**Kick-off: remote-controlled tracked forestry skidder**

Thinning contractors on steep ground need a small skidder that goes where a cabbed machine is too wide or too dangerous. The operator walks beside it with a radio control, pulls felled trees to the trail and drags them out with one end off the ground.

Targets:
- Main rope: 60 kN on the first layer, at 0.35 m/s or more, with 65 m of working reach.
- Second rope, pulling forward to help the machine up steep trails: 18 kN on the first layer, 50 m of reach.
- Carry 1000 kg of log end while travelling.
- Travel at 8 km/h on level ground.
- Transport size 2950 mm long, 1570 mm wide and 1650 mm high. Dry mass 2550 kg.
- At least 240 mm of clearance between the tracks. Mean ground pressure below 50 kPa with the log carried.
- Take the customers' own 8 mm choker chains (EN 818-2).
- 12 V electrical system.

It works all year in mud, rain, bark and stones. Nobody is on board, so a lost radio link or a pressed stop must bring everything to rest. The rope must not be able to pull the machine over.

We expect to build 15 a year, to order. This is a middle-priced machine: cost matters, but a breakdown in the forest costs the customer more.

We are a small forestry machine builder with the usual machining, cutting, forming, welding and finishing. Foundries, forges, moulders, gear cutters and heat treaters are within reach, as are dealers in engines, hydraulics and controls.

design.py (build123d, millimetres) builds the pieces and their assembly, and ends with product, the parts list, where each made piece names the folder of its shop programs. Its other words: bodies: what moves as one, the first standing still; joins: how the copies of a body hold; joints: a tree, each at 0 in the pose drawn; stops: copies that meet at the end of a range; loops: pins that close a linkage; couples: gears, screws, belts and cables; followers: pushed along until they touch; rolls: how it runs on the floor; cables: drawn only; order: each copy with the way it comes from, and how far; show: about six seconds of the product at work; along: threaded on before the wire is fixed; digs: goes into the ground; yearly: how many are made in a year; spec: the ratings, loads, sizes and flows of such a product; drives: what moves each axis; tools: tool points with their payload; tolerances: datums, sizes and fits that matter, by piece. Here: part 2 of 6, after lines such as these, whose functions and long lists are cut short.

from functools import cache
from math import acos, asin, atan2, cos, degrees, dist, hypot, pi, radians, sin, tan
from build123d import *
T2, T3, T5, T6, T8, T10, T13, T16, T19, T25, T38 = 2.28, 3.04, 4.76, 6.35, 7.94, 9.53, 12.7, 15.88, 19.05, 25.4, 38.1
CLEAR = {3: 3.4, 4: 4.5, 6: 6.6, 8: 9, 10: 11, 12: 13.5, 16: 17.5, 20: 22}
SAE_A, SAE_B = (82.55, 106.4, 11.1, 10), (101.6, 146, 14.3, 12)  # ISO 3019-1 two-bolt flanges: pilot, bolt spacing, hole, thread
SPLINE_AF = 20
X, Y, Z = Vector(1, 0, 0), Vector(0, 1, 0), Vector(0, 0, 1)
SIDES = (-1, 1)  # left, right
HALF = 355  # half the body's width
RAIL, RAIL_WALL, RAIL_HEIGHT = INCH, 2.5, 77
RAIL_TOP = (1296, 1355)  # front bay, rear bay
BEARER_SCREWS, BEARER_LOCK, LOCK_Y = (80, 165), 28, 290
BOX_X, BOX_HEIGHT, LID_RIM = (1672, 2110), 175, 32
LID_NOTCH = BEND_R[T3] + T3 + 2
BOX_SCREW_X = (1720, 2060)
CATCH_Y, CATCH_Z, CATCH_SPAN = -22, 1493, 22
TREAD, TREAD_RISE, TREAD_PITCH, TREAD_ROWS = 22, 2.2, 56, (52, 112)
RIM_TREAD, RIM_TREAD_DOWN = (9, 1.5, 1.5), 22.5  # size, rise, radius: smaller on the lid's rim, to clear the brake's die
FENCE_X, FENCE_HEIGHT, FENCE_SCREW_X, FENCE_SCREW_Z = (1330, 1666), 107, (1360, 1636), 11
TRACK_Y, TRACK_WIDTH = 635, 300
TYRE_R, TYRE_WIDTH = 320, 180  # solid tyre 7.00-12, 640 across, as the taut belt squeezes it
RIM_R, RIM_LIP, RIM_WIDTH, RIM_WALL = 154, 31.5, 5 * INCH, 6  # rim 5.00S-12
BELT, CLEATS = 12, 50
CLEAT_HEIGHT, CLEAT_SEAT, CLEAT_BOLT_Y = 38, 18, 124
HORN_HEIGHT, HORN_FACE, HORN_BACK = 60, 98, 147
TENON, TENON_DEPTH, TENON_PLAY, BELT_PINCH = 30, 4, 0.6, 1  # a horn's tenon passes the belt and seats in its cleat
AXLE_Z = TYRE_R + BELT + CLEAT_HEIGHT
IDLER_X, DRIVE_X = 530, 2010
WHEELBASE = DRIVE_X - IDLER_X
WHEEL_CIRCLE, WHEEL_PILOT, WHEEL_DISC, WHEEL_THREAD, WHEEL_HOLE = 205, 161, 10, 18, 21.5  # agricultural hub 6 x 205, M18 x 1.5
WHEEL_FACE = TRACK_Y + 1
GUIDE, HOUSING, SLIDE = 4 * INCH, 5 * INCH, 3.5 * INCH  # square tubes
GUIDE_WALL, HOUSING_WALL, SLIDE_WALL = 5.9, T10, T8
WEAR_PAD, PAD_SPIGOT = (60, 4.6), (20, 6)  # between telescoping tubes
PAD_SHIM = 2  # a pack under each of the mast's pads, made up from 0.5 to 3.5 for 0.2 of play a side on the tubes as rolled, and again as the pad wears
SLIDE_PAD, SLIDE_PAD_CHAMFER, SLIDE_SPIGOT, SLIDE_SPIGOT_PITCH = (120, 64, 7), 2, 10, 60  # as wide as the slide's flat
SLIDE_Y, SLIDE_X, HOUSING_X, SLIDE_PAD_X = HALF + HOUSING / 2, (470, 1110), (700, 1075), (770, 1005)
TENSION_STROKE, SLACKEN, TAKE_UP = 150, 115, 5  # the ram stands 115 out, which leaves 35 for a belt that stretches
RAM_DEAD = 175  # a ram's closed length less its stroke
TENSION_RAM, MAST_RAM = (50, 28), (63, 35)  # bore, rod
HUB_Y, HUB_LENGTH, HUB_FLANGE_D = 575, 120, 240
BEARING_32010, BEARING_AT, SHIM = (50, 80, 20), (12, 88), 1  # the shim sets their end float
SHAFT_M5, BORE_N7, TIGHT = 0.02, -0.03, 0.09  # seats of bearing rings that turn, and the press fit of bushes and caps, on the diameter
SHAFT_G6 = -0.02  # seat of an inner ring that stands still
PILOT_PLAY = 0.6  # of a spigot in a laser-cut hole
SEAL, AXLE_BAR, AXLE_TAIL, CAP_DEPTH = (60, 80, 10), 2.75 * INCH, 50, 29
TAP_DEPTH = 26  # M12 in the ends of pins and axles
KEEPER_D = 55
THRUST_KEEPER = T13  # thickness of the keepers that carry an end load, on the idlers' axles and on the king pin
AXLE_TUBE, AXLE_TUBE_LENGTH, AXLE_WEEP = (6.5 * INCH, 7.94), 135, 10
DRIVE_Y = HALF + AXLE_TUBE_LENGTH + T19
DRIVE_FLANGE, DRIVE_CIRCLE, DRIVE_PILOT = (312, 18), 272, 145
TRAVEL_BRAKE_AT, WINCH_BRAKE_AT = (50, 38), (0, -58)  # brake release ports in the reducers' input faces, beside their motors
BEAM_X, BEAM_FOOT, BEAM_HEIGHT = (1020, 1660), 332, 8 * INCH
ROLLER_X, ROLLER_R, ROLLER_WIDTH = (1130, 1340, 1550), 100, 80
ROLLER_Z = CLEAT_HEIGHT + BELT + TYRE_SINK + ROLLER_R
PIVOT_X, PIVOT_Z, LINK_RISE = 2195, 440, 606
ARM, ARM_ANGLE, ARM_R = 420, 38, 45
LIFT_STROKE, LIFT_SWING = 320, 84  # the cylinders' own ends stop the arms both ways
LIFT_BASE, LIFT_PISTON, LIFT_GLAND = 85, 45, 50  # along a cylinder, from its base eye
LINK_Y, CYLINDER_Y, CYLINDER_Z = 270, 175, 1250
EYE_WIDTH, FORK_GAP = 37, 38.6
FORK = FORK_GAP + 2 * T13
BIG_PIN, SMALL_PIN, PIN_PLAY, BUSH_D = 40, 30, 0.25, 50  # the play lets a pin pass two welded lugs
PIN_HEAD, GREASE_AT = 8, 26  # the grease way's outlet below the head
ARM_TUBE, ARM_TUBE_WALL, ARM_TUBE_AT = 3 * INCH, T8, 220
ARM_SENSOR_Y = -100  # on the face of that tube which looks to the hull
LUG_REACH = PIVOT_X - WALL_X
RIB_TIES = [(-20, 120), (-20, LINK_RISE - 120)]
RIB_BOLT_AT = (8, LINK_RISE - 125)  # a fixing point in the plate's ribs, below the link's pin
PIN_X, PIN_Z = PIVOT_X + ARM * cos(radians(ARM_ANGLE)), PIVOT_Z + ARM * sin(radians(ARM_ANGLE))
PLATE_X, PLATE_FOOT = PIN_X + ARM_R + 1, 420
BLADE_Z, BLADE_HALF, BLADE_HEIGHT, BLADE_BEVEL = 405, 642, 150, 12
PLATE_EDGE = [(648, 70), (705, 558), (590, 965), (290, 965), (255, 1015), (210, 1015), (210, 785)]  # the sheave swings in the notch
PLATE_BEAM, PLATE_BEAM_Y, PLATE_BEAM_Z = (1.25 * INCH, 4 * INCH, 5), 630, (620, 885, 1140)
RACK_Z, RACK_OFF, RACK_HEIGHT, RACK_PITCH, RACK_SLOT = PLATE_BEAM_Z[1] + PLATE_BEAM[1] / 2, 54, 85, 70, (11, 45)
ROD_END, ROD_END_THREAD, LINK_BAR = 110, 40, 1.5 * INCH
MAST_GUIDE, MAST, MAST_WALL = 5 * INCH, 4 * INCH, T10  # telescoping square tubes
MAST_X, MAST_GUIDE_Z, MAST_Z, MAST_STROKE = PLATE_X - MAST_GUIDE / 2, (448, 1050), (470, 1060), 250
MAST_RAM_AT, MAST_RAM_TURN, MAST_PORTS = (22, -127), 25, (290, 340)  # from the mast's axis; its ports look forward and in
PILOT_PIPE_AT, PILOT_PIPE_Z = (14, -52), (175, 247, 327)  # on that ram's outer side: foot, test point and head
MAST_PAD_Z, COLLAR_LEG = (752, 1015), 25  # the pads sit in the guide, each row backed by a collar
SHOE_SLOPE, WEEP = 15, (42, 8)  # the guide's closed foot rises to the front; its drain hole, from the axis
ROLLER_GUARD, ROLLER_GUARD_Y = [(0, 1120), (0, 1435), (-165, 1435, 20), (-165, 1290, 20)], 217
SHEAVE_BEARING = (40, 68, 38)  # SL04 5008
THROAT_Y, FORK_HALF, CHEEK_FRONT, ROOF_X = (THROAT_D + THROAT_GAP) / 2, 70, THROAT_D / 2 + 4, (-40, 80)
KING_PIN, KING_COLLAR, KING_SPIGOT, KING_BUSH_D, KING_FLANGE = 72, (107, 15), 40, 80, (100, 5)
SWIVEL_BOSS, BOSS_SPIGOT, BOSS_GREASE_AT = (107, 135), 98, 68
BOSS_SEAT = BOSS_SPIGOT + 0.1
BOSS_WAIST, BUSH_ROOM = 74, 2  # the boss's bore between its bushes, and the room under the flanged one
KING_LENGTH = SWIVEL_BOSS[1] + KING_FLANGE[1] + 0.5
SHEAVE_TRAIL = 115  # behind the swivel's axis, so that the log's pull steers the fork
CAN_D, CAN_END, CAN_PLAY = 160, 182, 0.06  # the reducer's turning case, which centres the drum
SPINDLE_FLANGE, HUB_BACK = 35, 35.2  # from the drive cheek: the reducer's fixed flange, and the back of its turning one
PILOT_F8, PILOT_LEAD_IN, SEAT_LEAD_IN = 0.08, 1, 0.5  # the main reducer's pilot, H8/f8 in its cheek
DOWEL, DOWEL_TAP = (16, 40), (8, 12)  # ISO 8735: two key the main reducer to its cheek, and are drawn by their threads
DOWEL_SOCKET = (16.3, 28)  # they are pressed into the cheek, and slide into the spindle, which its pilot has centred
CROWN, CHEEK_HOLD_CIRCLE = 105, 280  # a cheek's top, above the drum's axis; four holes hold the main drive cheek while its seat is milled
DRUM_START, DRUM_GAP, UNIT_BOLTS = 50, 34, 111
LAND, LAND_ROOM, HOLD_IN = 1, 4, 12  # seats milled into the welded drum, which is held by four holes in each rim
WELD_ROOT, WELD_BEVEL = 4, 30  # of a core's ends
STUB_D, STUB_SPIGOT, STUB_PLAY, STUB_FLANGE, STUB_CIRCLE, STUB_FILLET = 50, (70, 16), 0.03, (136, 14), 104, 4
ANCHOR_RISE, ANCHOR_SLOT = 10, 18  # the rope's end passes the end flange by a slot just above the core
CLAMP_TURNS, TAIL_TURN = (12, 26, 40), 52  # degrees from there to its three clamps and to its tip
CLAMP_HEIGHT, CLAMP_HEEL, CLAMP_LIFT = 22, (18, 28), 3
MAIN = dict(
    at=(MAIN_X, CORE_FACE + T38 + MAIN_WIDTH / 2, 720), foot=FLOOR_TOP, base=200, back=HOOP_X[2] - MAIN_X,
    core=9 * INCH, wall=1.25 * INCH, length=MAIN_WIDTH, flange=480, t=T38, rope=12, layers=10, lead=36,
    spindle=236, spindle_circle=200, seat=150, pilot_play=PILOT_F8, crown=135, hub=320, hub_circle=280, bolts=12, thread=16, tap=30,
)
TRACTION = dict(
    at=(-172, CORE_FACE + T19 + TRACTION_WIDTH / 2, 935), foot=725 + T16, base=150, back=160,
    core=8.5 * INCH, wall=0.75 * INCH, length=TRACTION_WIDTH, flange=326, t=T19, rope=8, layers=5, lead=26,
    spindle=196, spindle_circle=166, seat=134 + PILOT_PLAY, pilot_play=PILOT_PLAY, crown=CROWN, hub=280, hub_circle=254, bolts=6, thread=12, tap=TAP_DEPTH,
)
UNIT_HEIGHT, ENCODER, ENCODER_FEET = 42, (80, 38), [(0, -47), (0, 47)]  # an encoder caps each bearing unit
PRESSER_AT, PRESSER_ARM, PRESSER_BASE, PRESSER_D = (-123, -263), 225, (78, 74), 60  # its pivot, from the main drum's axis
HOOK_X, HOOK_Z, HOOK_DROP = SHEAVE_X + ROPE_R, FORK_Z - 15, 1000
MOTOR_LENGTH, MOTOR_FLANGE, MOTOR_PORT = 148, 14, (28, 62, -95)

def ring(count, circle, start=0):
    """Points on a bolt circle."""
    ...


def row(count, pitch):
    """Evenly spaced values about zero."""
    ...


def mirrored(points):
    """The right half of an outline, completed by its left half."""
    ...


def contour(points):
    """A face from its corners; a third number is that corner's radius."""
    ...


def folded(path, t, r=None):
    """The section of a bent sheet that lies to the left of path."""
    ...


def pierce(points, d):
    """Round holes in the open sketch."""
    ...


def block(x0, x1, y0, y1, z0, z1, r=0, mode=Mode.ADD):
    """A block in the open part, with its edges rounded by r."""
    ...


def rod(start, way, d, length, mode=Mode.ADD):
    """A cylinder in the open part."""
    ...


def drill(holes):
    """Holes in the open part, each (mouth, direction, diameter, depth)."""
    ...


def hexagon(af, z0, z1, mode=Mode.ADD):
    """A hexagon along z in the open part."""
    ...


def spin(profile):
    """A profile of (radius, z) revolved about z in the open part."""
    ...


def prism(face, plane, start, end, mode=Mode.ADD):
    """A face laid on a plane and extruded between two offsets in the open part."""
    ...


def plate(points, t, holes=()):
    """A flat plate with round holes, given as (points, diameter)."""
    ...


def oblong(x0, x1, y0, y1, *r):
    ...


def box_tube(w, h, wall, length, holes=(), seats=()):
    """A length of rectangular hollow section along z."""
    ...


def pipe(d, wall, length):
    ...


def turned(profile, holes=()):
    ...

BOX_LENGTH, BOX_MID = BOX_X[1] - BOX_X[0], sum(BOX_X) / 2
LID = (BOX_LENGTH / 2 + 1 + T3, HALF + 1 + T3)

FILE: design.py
BOX_SCREWS = [(x - BOX_MID, s * (HALF - RAIL / 2)) for s in SIDES for x in BOX_SCREW_X]
SIDE_TREADS = [(x, y) for y in TREAD_ROWS for x in row(7, TREAD_PITCH)]
END_TREADS = [(x, y) for y in TREAD_ROWS for x in row(12, TREAD_PITCH)]
LID_TREADS = [(x, y) for x in row(6, TREAD_PITCH) for y in row(10, TREAD_PITCH)]
FENCE_TREADS = [(x, FENCE_HEIGHT - 42) for x in row(5, TREAD_PITCH)]
RIM_TREADS = row(7, TREAD_PITCH), row(11, TREAD_PITCH)
TREAD_R = 3


@cache
def diamond(size, rise, r):
    with BuildPart() as part:
        with BuildSketch():
            RectangleRounded(size + 2 * rise, size + 2 * rise, r + rise, rotation=45)
        with BuildSketch(Plane.XY.offset(rise)):
            RectangleRounded(size, size, r, rotation=45)
        loft()
    return part.part


def emboss(points, face, tread=(TREAD, TREAD_RISE, TREAD_R)):
    """Raises the tread pattern on a sheet of the open part; face is the plane of its outer side."""
    add([face * Pos(x, y) * diamond(*tread) for x, y in points])
    add([face * Pos(x, y, -T3) * diamond(*tread) for x, y in points], mode=Mode.SUBTRACT)


def tread_wall(length, height, treads):
    with BuildPart() as part:
        Box(length, height, T3, align=(Align.CENTER, Align.MIN, Align.MIN))
        emboss(treads, Plane.XY.offset(T3))
    return part.part


def make_box_side():
    return tread_wall(BOX_LENGTH, BOX_HEIGHT, SIDE_TREADS)


def make_box_end():
    """Tapped for the lid's catch, which only the front end carries."""
    with BuildPart() as part:
        add(tread_wall(2 * (HALF - T3), BOX_HEIGHT, END_TREADS))
        drill([((u - CATCH_Y, CATCH_Z - RAIL_TOP[1], 0), Z, 4, T3) for u in row(2, CATCH_SPAN)])
    return part.part


def make_deck_fence():
    """Stands on the rear deck's right edge, screwed to its flange."""
    with BuildPart() as part:
        add(tread_wall(FENCE_X[1] - FENCE_X[0], FENCE_HEIGHT, FENCE_TREADS))
        drill([((x - sum(FENCE_X) / 2, FENCE_SCREW_Z, 0), Z, CLEAR[4], T3) for x in FENCE_SCREW_X])
    return part.part


def make_box_floor():
    return plate(oblong(-BOX_LENGTH / 2 + T3, BOX_LENGTH / 2 - T3, T3 - HALF, HALF - T3), T3, [(BOX_SCREWS, CLEAR[6])])


def make_box_bar():
    return plate(oblong(-15, 15, T3 - HALF, HALF - T3), T13, [([(0, s * (LOCK_Y + 20)) for s in SIDES], 8)])


def make_box_lid():
    (a, b), corner = LID, LID_NOTCH
    with BuildPart() as part:
        prism(folded([(a, -LID_RIM), (a, 0), (-a, 0), (-a, -LID_RIM)], T3), Plane.XZ, corner - b, b - corner)
        prism(folded([(b, -LID_RIM), (b, 0), (-b, 0), (-b, -LID_RIM)], T3), Plane.YZ, corner - a, a - corner)
        drill([((0, s * (LOCK_Y + 20), 0), -Z, CLEAR[8], T3) for s in SIDES])
        emboss(LID_TREADS, Plane.XY)
        for out, reach, treads in ((Y, b, RIM_TREADS[0]), (X, a, RIM_TREADS[1])):
            for s in SIDES:
                emboss([(u, -RIM_TREAD_DOWN) for u in treads], Plane(out * s * reach, x_dir=Z.cross(out * s), z_dir=out * s), RIM_TREAD)
    return part.part


# ================================================================ running gear
def make_cleat():
    end, seat, top = TRACK_WIDTH / 2, CLEAT_SEAT, CLEAT_HEIGHT
    near, far = (CLEAT_BOLT_Y + u for u in row(2, TENON + TENON_PLAY))
    notch = [(near, 0), (near, TENON_DEPTH), (far, TENON_DEPTH), (far, 0)]
    edge = [*notch, (end, 0), (end, seat, 3), (110, seat, 3), (102, top), (48, top), (43, top - 10, 3), (33, top - 10, 3), (28, top)]
    with BuildPart() as part:
        add(plate(mirrored(edge), T25))
        drill([((s * CLEAT_BOLT_Y, seat, T25 / 2), -Y, CLEAR[10], seat - TENON_DEPTH) for s in SIDES])
    return part.part


def make_guide_horn():
    """Its bolt's axis is x = 0 and the belt's inner face y = 0; the bolt draws its tenon tight into the cleat, steel on steel."""
    face, back, half, root = HORN_FACE - CLEAT_BOLT_Y, HORN_BACK - CLEAT_BOLT_Y, TENON / 2, -BELT - TENON_DEPTH
    tenon = [(-half, -BELT_PINCH), (-half, root, 2.5), (half, root, 2.5), (half, -BELT_PINCH)]
    edge = [(face, -BELT_PINCH), *tenon, (back, -BELT_PINCH), (back, 8, 4), (face + 20, 30, 10), (face + 14, HORN_HEIGHT, 3), (face + 5, HORN_HEIGHT, 3), (face, 40)]
    with BuildPart() as part:
        add(plate(edge, T25))
        drill([((0, root, T25 / 2), Y, 10, 27)])
    return part.part


def stations():
    """The cleats' places on the belt's outer face, about the track's middle plane; z points out."""
    r, arc = TYRE_R + BELT, pi * (TYRE_R + BELT / 2)
    pitch, places = 2 * (WHEELBASE + arc) / CLEATS, []
    for k in range(CLEATS):
        half, s = divmod((k + 0.3) * pitch, WHEELBASE + arc)
        turn = radians(180 * half + 180 * max(s - WHEELBASE, 0) / arc)
        x = DRIVE_X - min(s, WHEELBASE) if half else IDLER_X + min(s, WHEELBASE)
        out = Vector(sin(turn), 0, cos(turn))
        places.append(Plane(Vector(x, 0, AXLE_Z) + out * r, x_dir=Y.cross(out), z_dir=out))
    return places


def make_belt():
    with BuildPart() as part:
        with BuildSketch(Plane.XZ):
            with Locations(((IDLER_X + DRIVE_X) / 2, AXLE_Z)):
                SlotCenterToCenter(WHEELBASE, 2 * (TYRE_R + BELT))
                SlotCenterToCenter(WHEELBASE, 2 * TYRE_R, mode=Mode.SUBTRACT)
        extrude(amount=TRACK_WIDTH / 2, both=True)
        slot = Solid.make_box(T25 + TENON_PLAY, TENON + TENON_PLAY, BELT + 2, Plane((-(T25 + TENON_PLAY) / 2, -(TENON + TENON_PLAY) / 2, -BELT - 1)))
        add([Location(p) * Pos(0, s * CLEAT_BOLT_Y, 0) * slot for p in stations() for s in SIDES], mode=Mode.SUBTRACT)
    return part.part


def make_tyre():
    w, seat, lip = TYRE_WIDTH / 2, RIM_WIDTH / 2, RIM_R + RIM_LIP
    half = [(RIM_R, seat), (lip + 2, seat), (lip + 40, w, 60), (TYRE_R, w, 38), (TYRE_R, 34), (TYRE_R - 7, 32), (TYRE_R - 7, 26), (TYRE_R, 24)]
    return turned(half + [(p[0], -p[1], *p[2:]) for p in reversed(half)])


def make_rim():
    face, lip, well, seat, edge = WHEEL_FACE - TRACK_Y, RIM_R + RIM_LIP, RIM_R - RIM_WALL, RIM_WIDTH / 2, RIM_WIDTH / 2 + RIM_WALL
    profile = [
        (WHEEL_PILOT / 2, face), (128, face), (well, face + 18), (well, -edge, 8), (lip, -edge), (lip, -seat), (RIM_R, -seat), (RIM_R, seat),
        (lip, seat), (lip, edge), (well, edge, 8), (well, face + WHEEL_DISC + 21), (124, face + WHEEL_DISC), (WHEEL_PILOT / 2, face + WHEEL_DISC),
    ]
    with BuildPart() as part:
        spin(profile)
        with Locations(*[(x, y, face + WHEEL_DISC) for x, y in ring(6, WHEEL_CIRCLE)]):
            CounterSinkHole(WHEEL_HOLE / 2, WHEEL_HOLE / 2 + 3, WHEEL_DISC, 90)  # seats of the wheel bolts
    return part.part


WHEEL_BOLT_THREAD = [((0, 0, -WHEEL_DISC), -Z, WHEEL_THREAD, 16)]


def make_wheel_bolt():
    """z = 0 is the face of the wheel's disc."""
    r, seat, tip = WHEEL_THREAD / 2, WHEEL_HOLE / 2 + 3, -WHEEL_DISC - 16
    with BuildPart() as part:
        spin([(0, tip), (r, tip), (r, r - seat), (seat + 1, 1), (seat + 1, 3), (0, 3)])
        hexagon(24, 3, 16)
    return part.part


def pad_seats(tube, wall, heights):
    """Holes for the wear pads' spigots in the four walls of a tube."""
    return [(way * tube / 2 + Z * z, -way, PAD_SPIGOT[0], wall) for z in heights for way in (X, Y, -X, -Y)]


SLIDE_SPIGOTS = [(u, 0) for u in row(2, SLIDE_SPIGOT_PITCH)]
HOUSING_PADS = pad_seats(HOUSING, HOUSING_WALL, [x - HOUSING_X[0] for x in SLIDE_PAD_X])
HOUSING_SEATS = [(middle + Z * u, *hole) for middle, *hole in HOUSING_PADS for u, _ in SLIDE_SPIGOTS]
GUIDE_SEATS = pad_seats(MAST_GUIDE, GUIDE_WALL, [z - MAST_GUIDE_Z[0] for z in MAST_PAD_Z])


def make_wear_pad():
    """Its back bears on its shim pack, at z = 0."""
    (d, t), r, deep = WEAR_PAD, (PAD_SPIGOT[0] + TIGHT) / 2, PAD_SPIGOT[1]
    return turned([(0, -deep), (r - 1, -deep), (r, 1 - deep), (r, 0), (d / 2, 0), (d / 2, t - 2), (d / 2 - 2, t), (0, t)])


def make_pad_shim():
    return pipe(WEAR_PAD[0], (WEAR_PAD[0] - PAD_SPIGOT[0] - 0.5) / 2, PAD_SHIM)


def make_slide_pad():
    """Its back bears on its shim, at z = 0. The overhung wheel twists the slide, which then bears along the pad's edge."""
    (length, width, t), r, deep = SLIDE_PAD, (PAD_SPIGOT[0] + TIGHT) / 2, SLIDE_SPIGOT
    spigot = turned([(0, -deep), (r - 1, -deep), (r, 1 - deep), (r, 0), (0, 0)])
    with BuildPart() as part:
        block(-length / 2, length / 2, -width / 2, width / 2, 0, t)
        chamfer(part.edges().filter_by(Axis.Y).group_by(Axis.Z)[-1], SLIDE_PAD_CHAMFER)
        with Locations(*SLIDE_SPIGOTS):
            add(spigot)
    return part.part


def make_slide_shim():
    """Cut from the gauge of sheet that leaves 0.2 of play a side on the tubes as rolled, and again as the pad wears."""
    length, width, _ = SLIDE_PAD
    return plate(oblong(-length / 2, length / 2, -width / 2, width / 2, 3), T2, [(SLIDE_SPIGOTS, PAD_SPIGOT[0] + PILOT_PLAY)])


def make_slide_housing():
    return box_tube(HOUSING, HOUSING, HOUSING_WALL, HOUSING_X[1] - HOUSING_X[0], HOUSING_SEATS)


def make_idler_slide():
    return box_tube(SLIDE, SLIDE, SLIDE_WALL, SLIDE_X[1] - SLIDE_X[0], [((-SLIDE / 2, 0, IDLER_X - SLIDE_X[0]), X, AXLE_TAIL, SLIDE)])


def make_slide_foot():
    return plate(oblong(-42, 42, -42, 42, 8), T19, [([(0, 0)], 20)])


def make_slide_lid():
    return plate(oblong(-42, 42, -42, 42, 8), T5)


def make_ram_anchor():
    """Welded to the hull side and under the rear outrigger."""
    return plate(oblong(-HOUSING / 2, HOUSING / 2, -HOUSING / 2, HOUSING / 2), T19, [([(0, 0)], CLEAR[16])])


def make_stub_axle():
    """z = 0 is the hub's inner end."""
    shoulder = SLIDE_Y + SLIDE / 2 - HUB_Y
    spigot = AXLE_TAIL / 2 - 0.1
    tail, seat, end = shoulder - SLIDE, (BEARING_32010[0] + SHAFT_G6) / 2, BEARING_AT[1] + BEARING_32010[2] - SHIM
    profile = [
        (0, tail), (spigot - 1, tail), (spigot, tail + 1), (spigot, shoulder), (AXLE_BAR / 2, shoulder), (AXLE_BAR / 2, -2),
        (SEAL[0] / 2, -2), (SEAL[0] / 2, BEARING_AT[0] - 1),
        (SEAL[0] / 2 - 1, BEARING_AT[0]), (seat, BEARING_AT[0]), (seat, end - 1), (seat - 1, end), (0, end),
    ]
    return turned(profile, [((0, 0, end), -Z, 12, TAP_DEPTH)])


def make_idler_hub():
    face, bore, inner, outer = WHEEL_FACE - HUB_Y, (BEARING_32010[1] + BORE_N7) / 2, BEARING_AT[0] + BEARING_32010[2], BEARING_AT[1]
    pilot, rim = WHEEL_PILOT / 2 - 0.1, HUB_FLANGE_D / 2
    profile = [
        (bore + 1, 0), (54, 0), (55, 1), (55, face - 16, 4), (rim - 1, face - 16), (rim, face - 15), (rim, face), (pilot, face), (pilot, face + 7),
        (pilot - 1, face + 8), (52, face + 8, 4), (52, HUB_LENGTH - 1), (51, HUB_LENGTH), (bore + 1, HUB_LENGTH), (bore, HUB_LENGTH - 1),
        (bore, outer), (bore - 4, outer), (bore - 4, inner), (bore, inner), (bore, 1),
    ]
    return turned(profile, [((x, y, face), -Z, WHEEL_THREAD, 16) for x, y in ring(6, WHEEL_CIRCLE)])


def make_hub_cap():
    r = (BEARING_32010[1] + BORE_N7 + TIGHT) / 2
    return turned([(36, -9), (r - 0.6, -9), (r, -8), (r, 0), (44, 0), (44, 16), (34, 26), (0, 26), (0, CAP_DEPTH - 9), (32, CAP_DEPTH - 9), (36, CAP_DEPTH - 13)])


def make_bearing_cone():
    bore, _, width = BEARING_32010
    return turned([(bore / 2, 0), (34.9, 0), (31.9, width), (bore / 2, width)])


def make_bearing_cup():
    _, outside, width = BEARING_32010
    return turned([(35, 0), (outside / 2, 0), (outside / 2, width), (32, width)])


def make_hub_seal():
    bore, outside, width = SEAL
    return turned([(bore / 2, 0), (outside / 2, 0), (outside / 2, width), (outside / 2 - 2, width), (outside / 2 - 2, 3), (bore / 2 + 2, 3), (bore / 2 + 2, 7), (bore / 2, 7)])


def keeper(d, t=T6):
    with BuildPart() as part:
        with BuildSketch():
            Circle(d / 2)
            Circle(CLEAR[12] / 2, mode=Mode.SUBTRACT)
        extrude(amount=t)
    return part.part


def make_keeper():
    return keeper(KEEPER_D)


def make_hub_keeper():
    return keeper(KEEPER_D, THRUST_KEEPER)


def make_king_keeper():
    return keeper(KING_BUSH_D - 1, THRUST_KEEPER)


AXLE_DRAIN = [((0, -AXLE_TUBE[0] / 2, AXLE_TUBE_LENGTH / 2), Y, AXLE_WEEP, 2 * AXLE_TUBE[1])]


def make_axle_tube():
    """Water that runs in from the hull leaves by the hole in its underside."""
    with BuildPart() as part:
        add(pipe(*AXLE_TUBE, AXLE_TUBE_LENGTH))
        drill(AXLE_DRAIN)
    return part.part


def make_axle_flange():
    with BuildPart() as part:
        with BuildSketch():
            Circle(DRIVE_FLANGE[0] / 2)
            pierce([(0, 0)], DRIVE_PILOT + PILOT_PLAY)
            pierce(ring(6, DRIVE_CIRCLE), 16)
        extrude(amount=T19)
    return part.part


def make_track_beam():
    return box_tube(GUIDE, BEAM_HEIGHT, GUIDE_WALL, BEAM_X[1] - BEAM_X[0])


def make_beam_cap():
    return plate(oblong(3 - GUIDE / 2, GUIDE / 2 - 3, 3 - BEAM_HEIGHT / 2, BEAM_HEIGHT / 2 - 3, 6), T5, [([(0, 20 - BEAM_HEIGHT / 2)], 6.6)])


def make_outrigger():
    return box_tube(GUIDE, GUIDE, GUIDE_WALL, TRACK_Y - GUIDE / 2 - HALF)


def make_roller_hanger():
    with BuildPart() as part:
        with BuildSketch():
            add(contour(oblong(ROLLER_X[0] - 70, ROLLER_X[-1] + 70, BEAM_FOOT, BEAM_FOOT + 70, 8)))
            for x in ROLLER_X:
                add(contour([(x - 48, BEAM_FOOT), (x - 28, ROLLER_Z - 30, 22), (x + 28, ROLLER_Z - 30, 22), (x + 48, BEAM_FOOT)]))
            pierce([(x, ROLLER_Z) for x in ROLLER_X], 20.5)
        extrude(amount=T10)
    return part.part


def make_track_roller():
    w = ROLLER_WIDTH / 2
    half = [(17.6, w + 3), (38, w + 3), (42, 12), (74, 12), (78, w), (ROLLER_R, w, 8)]
    return turned(half + [(p[0], -p[1], *p[2:]) for p in reversed(half)])


def make_roller_sleeve():
    end, neck = GUIDE / 2, ROLLER_WIDTH / 2 + 3.2
    return turned([(10.1, -end), (22, -end), (22, -neck), (17.5, -neck), (17.5, neck), (22, neck), (22, end), (10.1, end)])


# ---------------------------------------------------------------- rams
RAM_BASE = [((0, 0, 0), Z, 16, 30)]
RAM_TIP = [((0, 0, 0), Z, 20, 19)]


def ram_port(size):
    """How far a ram's ports stand from its axis."""
    return size[0] / 2 + 15


def ram_barrel(size, stroke, ports):
    bore, gland, end = size[0] / 2, size[1] / 2 + 0.1, RAM_DEAD + stroke - 30
    with BuildPart() as part:
        spin([(0, 0), (bore + 3, 0), (bore + 4, 1), (bore + 4, end), (gland, end), (gland, end - 60), (bore, end - 60), (bore, 45), (0, 45)])
        drill(RAM_BASE)
        for z in ports:
            rod((0, ram_port(size), z), -Y, 20, 13)
        if len(ports) == 2:
            rod((0, bore + 7, 40), Z, 10, ports[0] - 40)  # transfer tube to the base
    return part.part


def make_tension_barrel():
    """A check valve in its base keeps the oil in if the hose fails; a relief valve lets the idler give, and a bleed screw slackens the track."""
    top = ram_port(TENSION_RAM)
    with BuildPart() as part:
        add(ram_barrel(TENSION_RAM, TENSION_STROKE, []))
        block(-32, 32, 14, top, 8, 95, 2)
        for x in row(2, 42):
            rod((x, top - 11, 95), Z, 19, 22)  # valve cartridges
        rod((0, top, 78), Y, 10, 3)  # bleed screw
    return part.part


def make_mast_barrel():
    """Its load-holding valve lies on the outer side."""
    x, y = PILOT_PIPE_AT
    with BuildPart() as part:
        add(ram_barrel(MAST_RAM, MAST_STROKE, MAST_PORTS), rotation=(0, 0, 90 - MAST_RAM_TURN))
        block(x - 20, x + 18, y - 18, -26, PILOT_PIPE_Z[0] - 65, PILOT_PIPE_Z[0], 3)
        block(x - 12, x + 12, y + 12, -26, PILOT_PIPE_Z[2] - 12, PILOT_PIPE_Z[2] + 12)
    return part.part


def make_pilot_pipe():
    """From the load-holding valve up to the rod side, with a capped test point."""
    foot, tee, head = PILOT_PIPE_Z
    with BuildPart() as part:
        rod((0, 0, foot), Z, 12, head - foot)
        for z, height in ((foot, 18), (tee - 20, 40), (head - 32, 18)):
            hexagon(19, z, z + height)
        rod((0, 12, head), -Y, 20, 24)  # banjo
        rod((0, 0, tee), -Y, 12, 18)
        rod((0, -16, tee), -Y, 19, 15)
    return part.part


def ram_rod(size, stroke):
    """z = 0 is the shoulder under the threaded tip."""
    piston, r, foot = size[0] / 2 - 0.1, size[1] / 2, 45 - RAM_DEAD - stroke
    return turned([(0, foot), (piston, foot), (piston, foot + 40), (r, foot + 40), (r, 0), (10, 0), (10, 19), (0, 19)])


# ---------------------------------------------------------------- hydraulic motors and planetary reducers
MOTOR_PORTS = [((s * MOTOR_PORT[0] * 0.8, MOTOR_PORT[1], MOTOR_PORT[2]), -Y, 22, 16) for s in SIDES]
DRAIN_PORT = [((0, MOTOR_PORT[1], -74), -Y, 14, 14)]
REAR_PORTS = [((s * 20, 10, -MOTOR_LENGTH), Z, 22, 16) for s in SIDES]
HUB_FACE = WHEEL_FACE - DRIVE_Y
WHEEL_STUDS = [((x, y, HUB_FACE), -Z, WHEEL_THREAD, 22) for x, y in ring(6, WHEEL_CIRCLE)]
DOWELS, CHEEK_HOLDS = ring(2, MAIN["spindle_circle"]), ring(4, CHEEK_HOLD_CIRCLE, 45)
WINCH_PAD = -8
TRAVEL_BRAKE_PORT, WINCH_BRAKE_PORT = [((*TRAVEL_BRAKE_AT, -5), Z, 14, 14)], [((*WINCH_BRAKE_AT, WINCH_PAD), Z, 14, 14)]


def motor_pad(z):
    return [((s * SAE_A[1] / 2, 0, z), Z, SAE_A[3], 20) for s in SIDES]

def two_bolt_flange(standard, z0, z1):
    """The lozenge flange of a pump or motor in the open part."""
    pilot, span, *_ = standard
    ear, waist = span / 2 + 13, pilot / 2 + 7
    prism(contour([(ear, -14, 8), (ear, 14, 8), (20, waist, 30), (-20, waist, 30), (-ear, 14, 8), (-ear, -14, 8), (-20, -waist, 30), (20, -waist, 30)]), Plane.XY, z0, z1)


def motor_case(ports):
    """The mounting face is z = 0, and the shaft points to +z."""
    with BuildPart() as part:
        two_bolt_flange(SAE_A, -MOTOR_FLANGE, 0)
        rod((0, 0, 0), Z, SAE_A[0] - 0.05, 6)
        rod((0, 0, -MOTOR_FLANGE), -Z, 82, 50)
        block(-41, 41, -50, MOTOR_PORT[1], -MOTOR_LENGTH, -60, 6)
        drill([((s * SAE_A[1] / 2, 0, 0), -Z, SAE_A[2], MOTOR_FLANGE) for s in SIDES] + ports)
        drill([((0, 0, 6), -Z, 25.1, 46), ((0, 0, -40), -Z, 64.2, 70.2)])
    return part.part


def make_motor_shaft():
    with BuildPart() as part:
        spin([(0, -110.1), (32, -110.1), (32, -40.1), (12.5, -40.1), (12.5, 10), (0, 10)])
        hexagon(SPLINE_AF, 10, 40)
    return part.part


def spindle_bore(pad):
    return [((0, 0, pad), Z, SAE_A[0], 8), ((0, 0, pad), Z, 40.2, 200), *motor_pad(pad)]


def make_sun_shaft():
    """z = 0 is the motor's mounting face."""
    with BuildPart() as part:
        spin([(0, 10), (20, 10), (20, 170), (0, 170)])
        hexagon(SPLINE_AF, 10, 44, Mode.SUBTRACT)
    return part.part


def make_travel_spindle():
    d, t = DRIVE_FLANGE
    with BuildPart() as part:
        spin([(0, -5), (DRIVE_PILOT / 2, -5), (DRIVE_PILOT / 2, 0), (d / 2, 0), (d / 2, t), (92, t, 6), (92, 66), (55, 66), (55, 140), (0, 140)])
        drill([((x, y, 0), Z, CLEAR[16], t) for x, y in ring(6, DRIVE_CIRCLE)] + spindle_bore(-5) + TRAVEL_BRAKE_PORT)
    return part.part


def make_travel_hub():
    pilot, face, end = WHEEL_PILOT / 2 - 0.1, HUB_FACE, HUB_FACE + 62
    with BuildPart() as part:
        spin([
            (55.1, 66.2), (90, 66.2), (90, face - 22), (HUB_FLANGE_D / 2, face - 22), (HUB_FLANGE_D / 2, face), (pilot, face), (pilot, end, 6),
            (0, end), (0, 166), (20.1, 166), (20.1, 140.2), (55.1, 140.2),
        ])
        drill(WHEEL_STUDS)
        for x, y in ring(8, 128):
            rod((x, y, end), Z, 13, 5)  # cover screws
        hexagon(22, end, end + 7)  # oil plug
    return part.part


def spindle_bolts(winch):
    return ring(winch["bolts"], winch["spindle_circle"], 180 / winch["bolts"])


def spindle_taps(winch):
    return [((x, y, 0), Z, winch["thread"], 26) for x, y in spindle_bolts(winch)]


def drum_bolts(winch):
    return ring(winch["bolts"], winch["hub_circle"])


def winch_spindle(winch):
    pilot, rim = (winch["seat"] - winch["pilot_play"]) / 2, winch["spindle"] / 2
    profile = [(0, WINCH_PAD), (pilot, WINCH_PAD), (pilot, 0), (rim, 0), (rim, SPINDLE_FLANGE), (55, SPINDLE_FLANGE), (55, 130), (0, 130)]
    return turned(profile, spindle_taps(winch) + spindle_bore(WINCH_PAD) + WINCH_BRAKE_PORT)


def make_main_spindle():
    with BuildPart() as part:
        add(winch_spindle(MAIN))
        chamfer(part.faces().sort_by(Axis.Z)[0].outer_wire().edges(), PILOT_LEAD_IN)
        drill([((x, y, 0), Z, *DOWEL_SOCKET) for x, y in DOWELS])
    return part.part


def winch_hub(winch):
    r, rim = (CAN_D - CAN_PLAY) / 2, winch["hub"] / 2
    profile = [(55.1, HUB_BACK), (rim, HUB_BACK), (rim, DRUM_START), (r, DRUM_START), (r, CAN_END, 5), (0, CAN_END), (0, 163), (20.1, 163), (20.1, 130.2), (55.1, 130.2)]
    return turned(profile, [((x, y, DRUM_START), -Z, CLEAR[winch["thread"]], 15) for x, y in drum_bolts(winch)])


def make_spindle_dowel():
    """ISO 8735, m6; its tapped end is z = 0."""
    r, length = (DOWEL[0] + SHAFT_M5) / 2, DOWEL[1]
    return turned([(0, -length), (r - 0.8, -length), (r, 3 - length), (r, -1), (r - 1, 0), (0, 0)], stud(*DOWEL_TAP))


# ================================================================ winches
UNIT_HOLES = ring(4, UNIT_BOLTS * 2**0.5, 45)


def cheek_outline(winch, crown=CROWN):
    drop, base = winch["foot"] - winch["at"][2], winch["base"]
    return [(-base, drop), (winch["back"], drop), (winch["back"], -40), (crown, crown, 50), (-crown, crown, 50)]


def drive_cheek(winch):
    """The reducer bears on its upper face."""
    return plate(cheek_outline(winch, winch["crown"]), T16, [([(0, 0)], winch["seat"]), (spindle_bolts(winch), CLEAR[winch["thread"]])])


def bearing_cheek(winch, bolts=()):
    with BuildPart() as part:
        with BuildSketch():
            add(contour(cheek_outline(winch)))
            with Locations((0, 100)):
                SlotCenterToCenter(200, STUB_D + 10, rotation=90, mode=Mode.SUBTRACT)  # the stub drops in from above
            pierce(UNIT_HOLES, 12)
            if bolts:
                pierce(bolts, CLEAR[16])
        extrude(amount=T16)
    return part.part


STUB_LAND = STUB_FLANGE[0] + LAND_ROOM
STUB_BOLTS = ring(6, STUB_CIRCLE)


def drive_land(winch):
    return winch["hub"] + LAND_ROOM


def hold_holes(winch):
    return ring(4, winch["flange"] - 2 * HOLD_IN, 45)


def anchor_radius(winch):
    return winch["core"] / 2 + ANCHOR_RISE


def slot_turns(winch):
    """Where the rope's slot begins and ends, in degrees."""
    return 0.2 * winch["lead"], 0.9 * winch["lead"]


def clamp_reach(winch):
    """From the rope's middle out to its clamp's bolt."""
    return (winch["rope"] + CLEAR[10]) / 2 + 2


def clamp_seats(winch):
    """On the end flange's outer face, with x pointing out."""
    return [Rot(0, 0, winch["lead"] + turn) * Pos(anchor_radius(winch) + clamp_reach(winch), 0, winch["t"]) for turn in CLAMP_TURNS]


def flange_blank(winch, bore):
    with BuildPart() as part:
        with BuildSketch():
            Circle(winch["flange"] / 2)
            pierce([(0, 0)], bore)
            pierce(hold_holes(winch), CLEAR[8])
        extrude(amount=winch["t"])
    return part.part


def drum_flange(winch, bore, land, bolts, thread=12, tap=TAP_DEPTH):
    """A flange in the open part, with the core's side at z = 0. Its bore and land are milled true once the drum is welded."""
    t = winch["t"]
    add(flange_blank(winch, bore))
    rod((0, 0, t), -Z, land, LAND, Mode.SUBTRACT)
    drill([((x, y, t - LAND), -Z, thread, tap) for x, y in bolts])


def drive_flange(winch):
    with BuildPart() as part:
        drum_flange(winch, CAN_D, drive_land(winch), drum_bolts(winch), winch["thread"], winch["tap"])
    return part.part


def end_flange(winch):
    start, end = slot_turns(winch)
    with BuildPart() as part:
        drum_flange(winch, STUB_SPIGOT[0], STUB_LAND, STUB_BOLTS)
        with BuildSketch():
            SlotArc(Edge.make_circle(anchor_radius(winch), start_angle=start, end_angle=end), ANCHOR_SLOT)
        extrude(amount=winch["t"], mode=Mode.SUBTRACT)
        drill([(seat.position, -Z, 10, 22) for seat in clamp_seats(winch)])
    return part.part


def core_bevel(winch):
    return (winch["wall"] - WELD_ROOT) * tan(radians(WELD_BEVEL))


def drum_core(winch):
    """Both ends are bevelled for welds through the whole wall, which fill the grooves and are ground flush."""
    r, bore, length, bevel = winch["core"] / 2, winch["core"] / 2 - winch["wall"], winch["length"], core_bevel(winch)
    return turned([(bore, 0), (bore + WELD_ROOT, 0), (r, bevel), (r, length - bevel), (bore + WELD_ROOT, length), (bore, length)])


def rope_clamp(winch):
    d, (heel, end) = winch["rope"], CLAMP_HEEL
    far, near = (u - clamp_reach(winch) for u in row(2, d + 2))
    groove = [(far, CLAMP_LIFT), (far, d, 3), (near, d, 3), (near, CLAMP_LIFT)]
    edge = [(far - 6, CLAMP_LIFT), *groove, (heel, CLAMP_LIFT), (heel, 0), (end, 0), (end, CLAMP_HEIGHT, 8), (far - 6, CLAMP_HEIGHT, 8)]
    with BuildPart() as part:
        add(plate(edge, T25))
        drill([((0, CLAMP_HEIGHT, T25 / 2), -Y, CLEAR[10], CLAMP_HEIGHT)])
    return part.part


def make_main_drive_cheek():
    """Its seat, and the faces under the reducer and the bolts' heads, are blasted and masked from the paint"""
    with BuildPart() as part:
        add(drive_cheek(MAIN))
        chamfer(part.faces().sort_by(Axis.Z)[-1].inner_wires().sort_by(SortBy.LENGTH)[-1].edges(), SEAT_LEAD_IN)
        drill([((x, y, T16), -Z, DOWEL[0], T16) for x, y in DOWELS])
        drill([((x, y, T16), -Z, CLEAR[8], T16) for x, y in CHEEK_HOLDS])
    return part.part


def make_main_bearing_cheek():
    return bearing_cheek(MAIN, [PRESSER_AT])


def make_main_drive_flange():
    return drive_flange(MAIN)


def make_main_end_flange():
    return end_flange(MAIN)


def make_main_core():
    return drum_core(MAIN)


def make_main_clamp():
    return rope_clamp(MAIN)


def make_traction_drive_cheek():
    return drive_cheek(TRACTION)


def make_traction_bearing_cheek():
    return bearing_cheek(TRACTION)


def make_traction_drive_flange():
    return drive_flange(TRACTION)


def make_traction_end_flange():
    return end_flange(TRACTION)


def make_traction_core():
    return drum_core(TRACTION)


def make_traction_clamp():
    return rope_clamp(TRACTION)


STUB_END = LAND + DRUM_GAP + T16 + 50


def make_drum_stub():
    """Its flange bears on z = 0, and its spigot centres it in the drum's bored seat; its end takes the encoder's magnet."""
    r, spigot, deep, (d, t), end = (STUB_D + SHAFT_M5) / 2, (STUB_SPIGOT[0] - STUB_PLAY) / 2, STUB_SPIGOT[1], STUB_FLANGE, STUB_END
    profile = [(0, -deep), (spigot - 1, -deep), (spigot, 1 - deep), (spigot, 0), (d / 2, 0), (d / 2, t), (r, t, STUB_FILLET), (r, end - 1), (r - 1, end), (0, end)]
    return turned(profile, [((0, 0, end), -Z, 12, TAP_DEPTH), *(((x, y, t), -Z, CLEAR[12], t) for x, y in STUB_BOLTS)])


def coil_radius(winch):
    return winch["core"] / 2 + winch["rope"] * (1 + 0.87 * (winch["layers"] - 1))


def rope_coil(winch):
    """The rope as wound on its drum. Its inner end passes the end flange and lies on the outer face, under the clamps."""
    d, r, core, length, lead = winch["rope"], coil_radius(winch), winch["core"] / 2, winch["length"], winch["lead"]
    turns = int(length // d)
    step, inside, outside = (length - 1) / turns, length - d / 2 - 1.5, length + winch["t"] + d / 2
    crests = [p for k in range(turns) for p in ((r - d / 3, 0.5 + k * step), (r, 0.5 + (k + 0.3) * step), (r, 0.5 + (k + 0.7) * step))]
    start, end, onward = Vector(anchor_radius(winch), 0, inside), Vector(anchor_radius(winch), 0, outside).rotate(Axis.Z, lead), Y.rotate(Axis.Z, lead)
    first, second = start + Y * 2 * d, end - onward * 2 * d
    slant = (second - first).normalized() * 2 * d
    with BuildPart() as part:
        spin([(core, 0.5), *crests, (r - d / 3, length - 0.5), (core, length - 0.5)])
        with BuildLine():
            TangentArc(start, first + slant, tangent=Y)
            Line(first + slant, second - slant)
            TangentArc(second - slant, end, tangent=slant)
            CenterArc((0, 0, outside), anchor_radius(winch), lead, TAIL_TURN)
        with BuildSketch(Plane(start, x_dir=X, z_dir=Y)):
            Circle(d / 2)
        sweep()
    return part.part


def presser_angle(radius):
    """The slope of the presser's arm when its roller lies on a coil of this radius."""
    reach, to_roller = hypot(*PRESSER_AT), radius + PRESSER_D / 2
    return degrees(atan2(-PRESSER_AT[1], -PRESSER_AT[0]) - acos((reach**2 + PRESSER_ARM**2 - to_roller**2) / (2 * reach * PRESSER_ARM)))


def make_presser_base():
    """Houses the rubber springs that turn the arm; it bears on z = 0."""
    d, length = PRESSER_BASE
    return turned([(0, 0), (d / 2, 0), (d / 2, length, 3), (15.1, length), (15.1, 60), (25.1, 60), (25.1, 35), (0, 35)], RAM_BASE)


def make_presser_arm():
    start = PRESSER_BASE[1] + 0.1
    with BuildPart() as part:
        with BuildSketch(Plane.XY.offset(start)):
            with Locations((PRESSER_ARM / 2, 0)):
                SlotCenterToCenter(PRESSER_ARM, 36)
        extrude(amount=8)
        spin([(0, 35.1), (25, 35.1), (25, 59.9), (15, 59.9), (15, start), (0, start)])
        rod((PRESSER_ARM, 0, start), Z, 20, 85)
        rod((PRESSER_ARM, 0, start + 81.4), Z, 28, 3.6)
    return part.part


ENCODER_TAPS = [((x, y, UNIT_HEIGHT), -Z, 4, 10) for x, y in ENCODER_FEET]


def make_bearing_housing():
    with BuildPart() as part:
        add(plate(oblong(-71, 71, -71, 71, 16), 16, [(UNIT_HOLES, CLEAR[12])]))
        spin([(0, 16), (58, 16), (54, UNIT_HEIGHT), (0, UNIT_HEIGHT)])
        drill([((0, 0, 0), Z, 70.1, UNIT_HEIGHT), ((0, 0, 9.9), Z, 84.1, 20.2), *ENCODER_TAPS])
    return part.part


def make_bearing_insert():
    return turned([(STUB_D / 2, 4), (35, 4), (35, 10), (42, 10), (42, 30), (35, 30), (35, 49), (STUB_D / 2, 49)])


def make_drum_encoder():
    """Counts the turns of the magnet in the stub's end, without touching it."""
    d, height = ENCODER
    with BuildPart() as part:
        spin([(36.5, 0), (54, 0), (54, 4), (d / 2, 4), (d / 2, height, 4), (0, height), (0, 18), (36.5, 18)])
        rod((d / 2 - 4, 0, height - 11), X, 14, 18)  # M12 socket
        drill([((x, y, 0), Z, CLEAR[4], 4) for x, y in ENCODER_FEET])
    return part.part


def make_drum_magnet():
    with BuildPart() as part:
        rod((0, 0, 0), -Z, 12, 16)
        hexagon(18, 0, 8)
    return part.part


def make_hook():
    with BuildPart() as part:
        with BuildSketch():
            with Locations((0, -22)):
                Circle(28)
            with Locations((0, -125)):
                Circle(52)
            add(contour([(-20, -35), (12, -45), (-10, -100), (-46, -105)]))
            pierce([(0, -20)], 28)
            pierce([(4, -120)], 48)
            add(contour([(4, -120), (-2, -96), (24, -62), (54, -88)]), mode=Mode.SUBTRACT)
        extrude(amount=11, both=True)
    return part.part


# ================================================================ butt plate, linkage and rope roller
def lobed(reach, low, high, web=(), tapped=()):
    """A rib whose straight back is x = -reach, with a round lobe for the arm's pin and for the link's."""
    pins = [(0, BIG_PIN), (LINK_RISE, SMALL_PIN)]
    with BuildPart() as part:
        with BuildSketch():
            add(contour([(-reach, low), (0, low + 25), *web, (0, high - 25), (-reach, high)]))
            with Locations(*[(0, z) for z, _ in pins]):
                Circle(ARM_R)
            for z, d in pins:
                pierce([(0, z)], d)
            pierce(RIB_TIES, CLEAR[8])  # for hose ties
            if tapped:
                pierce(tapped, 16)
        extrude(amount=T13)
    return part.part


def make_pivot_rib():
    return lobed(LUG_REACH, -85, LINK_RISE + 85)


def make_plate_rib():
    return lobed(PLATE_X - PIN_X, -200, LINK_RISE + 75, [(40, 0), (30, LINK_RISE)], [RIB_BOLT_AT])


def make_cylinder_lug():
    with BuildPart() as part:
        with BuildSketch():
            add(contour(oblong(-LUG_REACH, 0, -33, 33)))
            Circle(33)
            pierce([(0, 0)], SMALL_PIN)
        extrude(amount=T13)
    return part.part


def make_lift_arm():
    with BuildPart() as part:
        with BuildSketch():
            with Locations((ARM / 2, 0)):
                SlotCenterToCenter(ARM, 2 * ARM_R)
            pierce([(0, 0), (ARM, 0)], BUSH_D)
        extrude(amount=T25)
    return part.part


ARM_SENSOR = Plane((-ARM_TUBE / 2, 0, LINK_Y - T25 / 2 - ARM_SENSOR_Y), x_dir=Z, z_dir=-X)


def make_arm_tube():
    taps = [(ARM_SENSOR.from_local_coords(foot), X, 4, ARM_TUBE_WALL) for foot in TILT_FEET]
    return box_tube(ARM_TUBE, ARM_TUBE, ARM_TUBE_WALL, 2 * LINK_Y - T25, taps)


def bush(d, bore):
    r, inner, end = (d + TIGHT) / 2, bore / 2, EYE_WIDTH / 2
    return turned([(inner + 0.5, -end), (r - 0.5, -end), (r, 1.5 - end), (r, end - 1.5), (r - 0.5, end), (inner + 0.5, end), (inner, end - 0.5), (inner, 0.5 - end)])


def make_bush():
    return bush(BUSH_D, BIG_PIN)


def make_king_sleeve():
    return bush(KING_BUSH_D, KING_PIN)


def make_king_bush():
    """Its flange bears on z = 0 and takes the swivel's thrust."""
    r, bore, (d, t), end = (KING_BUSH_D + TIGHT) / 2, KING_PIN / 2, KING_FLANGE, EYE_WIDTH
    return turned([(bore + 2.5, -t), (d / 2, -t), (d / 2, 0), (r, 0), (r, end - 1.5), (r - 0.5, end), (bore + 0.5, end), (bore, end - 0.5), (bore, 2.5 - t)])


def grease_way(d, outlet):
    """The nipple's thread, the way down the pin's axis, and the cross hole."""
    return [((0, 0, -PIN_HEAD), Z, 10, 12), ((0, 0, -PIN_HEAD), Z, 8.5, PIN_HEAD + outlet + 3), ((0, -d / 2, outlet), Y, 4, d / 2 - 2)]


def pin(shank, head, ways=()):
    """Its head bears on z = 0, and a keeper is bolted to its other end."""
    r, h = shank / 2, head / 2
    profile = [(0, -PIN_HEAD), (h - 1, -PIN_HEAD), (h, 1 - PIN_HEAD), (h, 0), (r, 0), (r, FORK - 1), (r - 1, FORK), (0, FORK)]
    return turned(profile, [((0, 0, FORK), -Z, 12, TAP_DEPTH), *ways])


def make_big_pin():
    return pin(BIG_PIN - PIN_PLAY, 50, grease_way(BIG_PIN, GREASE_AT))


def make_small_pin():
    return pin(SMALL_PIN - PIN_PLAY, 40)


def make_sheave_pin():
    return pin(SHEAVE_BEARING[0] + SHAFT_G6, 50, grease_way(SHEAVE_BEARING[0], GREASE_AT))


def make_king_pin():
    """Its collar bears on z = 0, and is welded under the fork's base."""
    r, (d, t), spigot, end = (KING_PIN - PIN_PLAY) / 2, KING_COLLAR, (KING_SPIGOT - PIN_PLAY) / 2, KING_LENGTH
    profile = [(0, -t - T25), (spigot - 1, -t - T25), (spigot, 1 - t - T25), (spigot, -t), (d / 2, -t), (d / 2, 0), (r, 0, 3), (r, end - 1), (r - 1, end), (0, end)]
    return turned(profile, [((0, 0, end), -Z, 12, TAP_DEPTH)])


BOSS_GREASE = ((SWIVEL_BOSS[0] / 2, 0, BOSS_GREASE_AT), -X, 10, (SWIVEL_BOSS[0] - BOSS_WAIST) / 2 + 2)


def make_swivel_boss():
    """Its spigot stands in the mast's head; the grease goes in between its two bushes. The lower bush seats on the waist, which holds the fork down."""
    (d, length), bore, spigot = SWIVEL_BOSS, KING_BUSH_D / 2, BOSS_SPIGOT / 2
    outside = [(spigot - 1, 0), (spigot, 1), (spigot, T38), (d / 2, T38), (d / 2, length - 1), (d / 2 - 1, length)]
    top = length - EYE_WIDTH - BUSH_ROOM
    waist = [(bore, top), (BOSS_WAIST / 2, top), (BOSS_WAIST / 2, EYE_WIDTH), (bore, EYE_WIDTH)]
    return turned([*outside, (bore + 1, length), (bore, length - 1), *waist, (bore, 1), (bore + 1, 0)], [BOSS_GREASE])


def make_link_rod():
    """Both ends are M30 x 2 for the rod ends."""
    a, b = ARM / 2 - ROD_END, ARM / 2 - ROD_END + ROD_END_THREAD
    half = [(0, b), (13.4, b), (15, b - 1.6), (15, a + 4), (13.4, a + 4), (13.4, a), (LINK_BAR / 2 - 0.5, a), (LINK_BAR / 2, a - 0.5)]
    return turned(half + [(r, -z) for r, z in reversed(half)])


ROD_END_TAP = [((ROD_END, 0, 0), -X, 30, ROD_END_THREAD + 5)]


def make_rod_end():
    with BuildPart() as part:
        with BuildSketch():
            Circle(35)
            add(contour(oblong(0, 64, -17, 17)))
        extrude(amount=12.5, both=True)
        rod((0, 0, -EYE_WIDTH / 2), Z, 40, EYE_WIDTH)
        rod((ROD_END, 0, 0), -X, 42, 50)
        drill([((0, 0, -EYE_WIDTH / 2), Z, SMALL_PIN, EYE_WIDTH), *ROD_END_TAP])
    return part.part


def cylinder_eye():
    rod((0, -EYE_WIDTH / 2, 0), Y, 60, EYE_WIDTH)
    drill([((0, -EYE_WIDTH / 2, 0), Y, SMALL_PIN, EYE_WIDTH)])


def make_lift_barrel():
    """80 bore, 40 rod, with its load-holding valve; the base eye is at the origin."""
    gland = LIFT_BASE + LIFT_PISTON + LIFT_STROKE
    end = gland + LIFT_GLAND
    with BuildPart() as part:
        spin([(0, 20), (17.5, 20), (17.5, 48), (46, 48, 4), (46, end, 3), (20.1, end), (20.1, gland), (40, gland), (40, LIFT_BASE), (0, LIFT_BASE)])
        cylinder_eye()
        block(-77, -42, -24, 24, 90, 160, 3)
        rod((-55, 0, 160), Z, 12, gland - 165)
        block(-65, -43, -12, 12, gland - 20, gland + 5, 2)
    return part.part


def make_lift_rod():
    """Its eye is at the origin. With the plate raised, its piston stands on the barrel's floor."""
    foot = LIFT_BASE - LIFT_CLOSED
    with BuildPart() as part:
        spin([(0, foot), (39.9, foot), (39.9, foot + LIFT_PISTON), (20, foot + LIFT_PISTON), (20, -60), (17.5, -55), (17.5, -20), (0, -20)])
        cylinder_eye()
    return part.part


def make_butt_plate():
    return plate(mirrored([(*p, 8) for p in PLATE_EDGE]), T13)


def make_roller_guard():
    return plate(ROLLER_GUARD, T10, [([(PIN_X - PLATE_X, PIN_Z + LINK_RISE)], 44)])  # the link's pin goes in through the hole


def blade_blank():
    return plate(oblong(-BLADE_HALF, BLADE_HALF, 0, BLADE_HEIGHT), T19)


def make_blade():
    """Stands below the plate's foot, with its bevel to the front."""
    with BuildPart() as part:
        add(blade_blank())
        chamfer(part.edges().filter_by(Axis.X).group_by(Axis.Y)[0].sort_by(Axis.Z)[-1], BLADE_BEVEL)
    return part.part


def make_plate_beam():
    return box_tube(*PLATE_BEAM, 2 * PLATE_BEAM_Y)


def make_plate_beam_cap():
    w, h, _ = PLATE_BEAM
    return plate(oblong(2 - w / 2, w / 2 - 2, 2 - h / 2, h / 2 - 2, 5), T3)


def make_chain_rack():
    """Stands upright behind the plate. A link of an 8 mm choker chain (EN 818-2) drops into a slot, and the next one bears behind it."""
    (width, depth), top, half = RACK_SLOT, RACK_HEIGHT, 3.5 * RACK_PITCH - 15
    side = [(width / 2 + 7, top), (width / 2, top - 10), (width / 2, top - depth, 5)]
    slots = [(y + s * p[0], *p[1:]) for y in row(6, -RACK_PITCH) for s in (1, -1) for p in side[::s]]
    return plate([(-half, 0), (half, 0), (half, top, 10), *slots, (-half, top, 10)], T8)


def make_rack_gusset():
    return plate(oblong(0, RACK_OFF, 0, RACK_HEIGHT - 10), T10)


SHOE = Plane((0, 0, 0), x_dir=X.rotate(Axis.Y, SHOE_SLOPE), z_dir=-Z.rotate(Axis.Y, SHOE_SLOPE))


def make_mast_guide():
    """Its foot is cut aslant for the shoe, through z = 0 on the axis; rain runs out by the hole just above."""
    length, (x, d) = MAST_GUIDE_Z[1] - MAST_GUIDE_Z[0], WEEP
    with BuildPart() as part:
        with Locations((0, 0, -MAST_GUIDE)):
            add(box_tube(MAST_GUIDE, MAST_GUIDE, GUIDE_WALL, length + MAST_GUIDE))
        split(bisect_by=SHOE, keep=Keep.BOTTOM)
        drill([*GUIDE_SEATS, ((x, MAST_GUIDE / 2, 0), -Y, d, GUIDE_WALL)])
    return part.part


def make_guide_shoe():
    """Shuts the guide's foot, which goes into the soil with the blade."""
    x, y = MAST_GUIDE / 2 / cos(radians(SHOE_SLOPE)) - 3, MAST_GUIDE / 2 - 3
    return plate(oblong(-x, x, -y, y, 6), T10)


def make_guide_collar():
    back, inner, outer = MAST_GUIDE / 2, MAST_GUIDE / 2 + 0.2, MAST_GUIDE / 2 + COLLAR_LEG
    side = [(-back, inner, 1.5 * GUIDE_WALL), (back, inner), (back, outer), (-outer, outer, COLLAR_LEG)]
    return plate([*side, *((p[0], -p[1], *p[2:]) for p in reversed(side))], T38)


def make_mast():
    return box_tube(MAST, MAST, MAST_WALL, MAST_Z[1] - MAST_Z[0])


def make_mast_head():
    x, y = MAST_RAM_AT
    edge = [(62, 62, 10), (-62, 62, 10), (-62, -62, 10), (x - 22, y - 28, 20), (x + 22, y - 28, 20), (62, -62)]
    return plate(edge, T38, [([(0, 0)], BOSS_SEAT), ([MAST_RAM_AT], 20)])


def make_ram_seat():
    side, (x, y) = MAST_GUIDE / 2, MAST_RAM_AT
    return plate([(side, -side), (-45, -side), (x - 40, y - 40, 12), (side, y - 40)], T38, [([MAST_RAM_AT], CLEAR[16])])


THROAT_BOLTS = [(0, s * THROAT_Y) for s in SIDES]


def make_fork_base():
    """Its horns keep the slack rope under the sheave, and stop the hook when it is wound in."""
    root = HOOK_X - MAST_X - MAIN["rope"] / 2 - 0.5
    side = [(root, 8, 4), (root + 14, 11), (root + 14, 26, 4), (SHEAVE_TRAIL, FORK_HALF, 12), (-62, FORK_HALF, 12)]
    edge = [*side, *((p[0], -p[1], *p[2:]) for p in reversed(side))]
    return plate(edge, T25, [([(0, 0)], KING_SPIGOT), (THROAT_BOLTS, 20)])
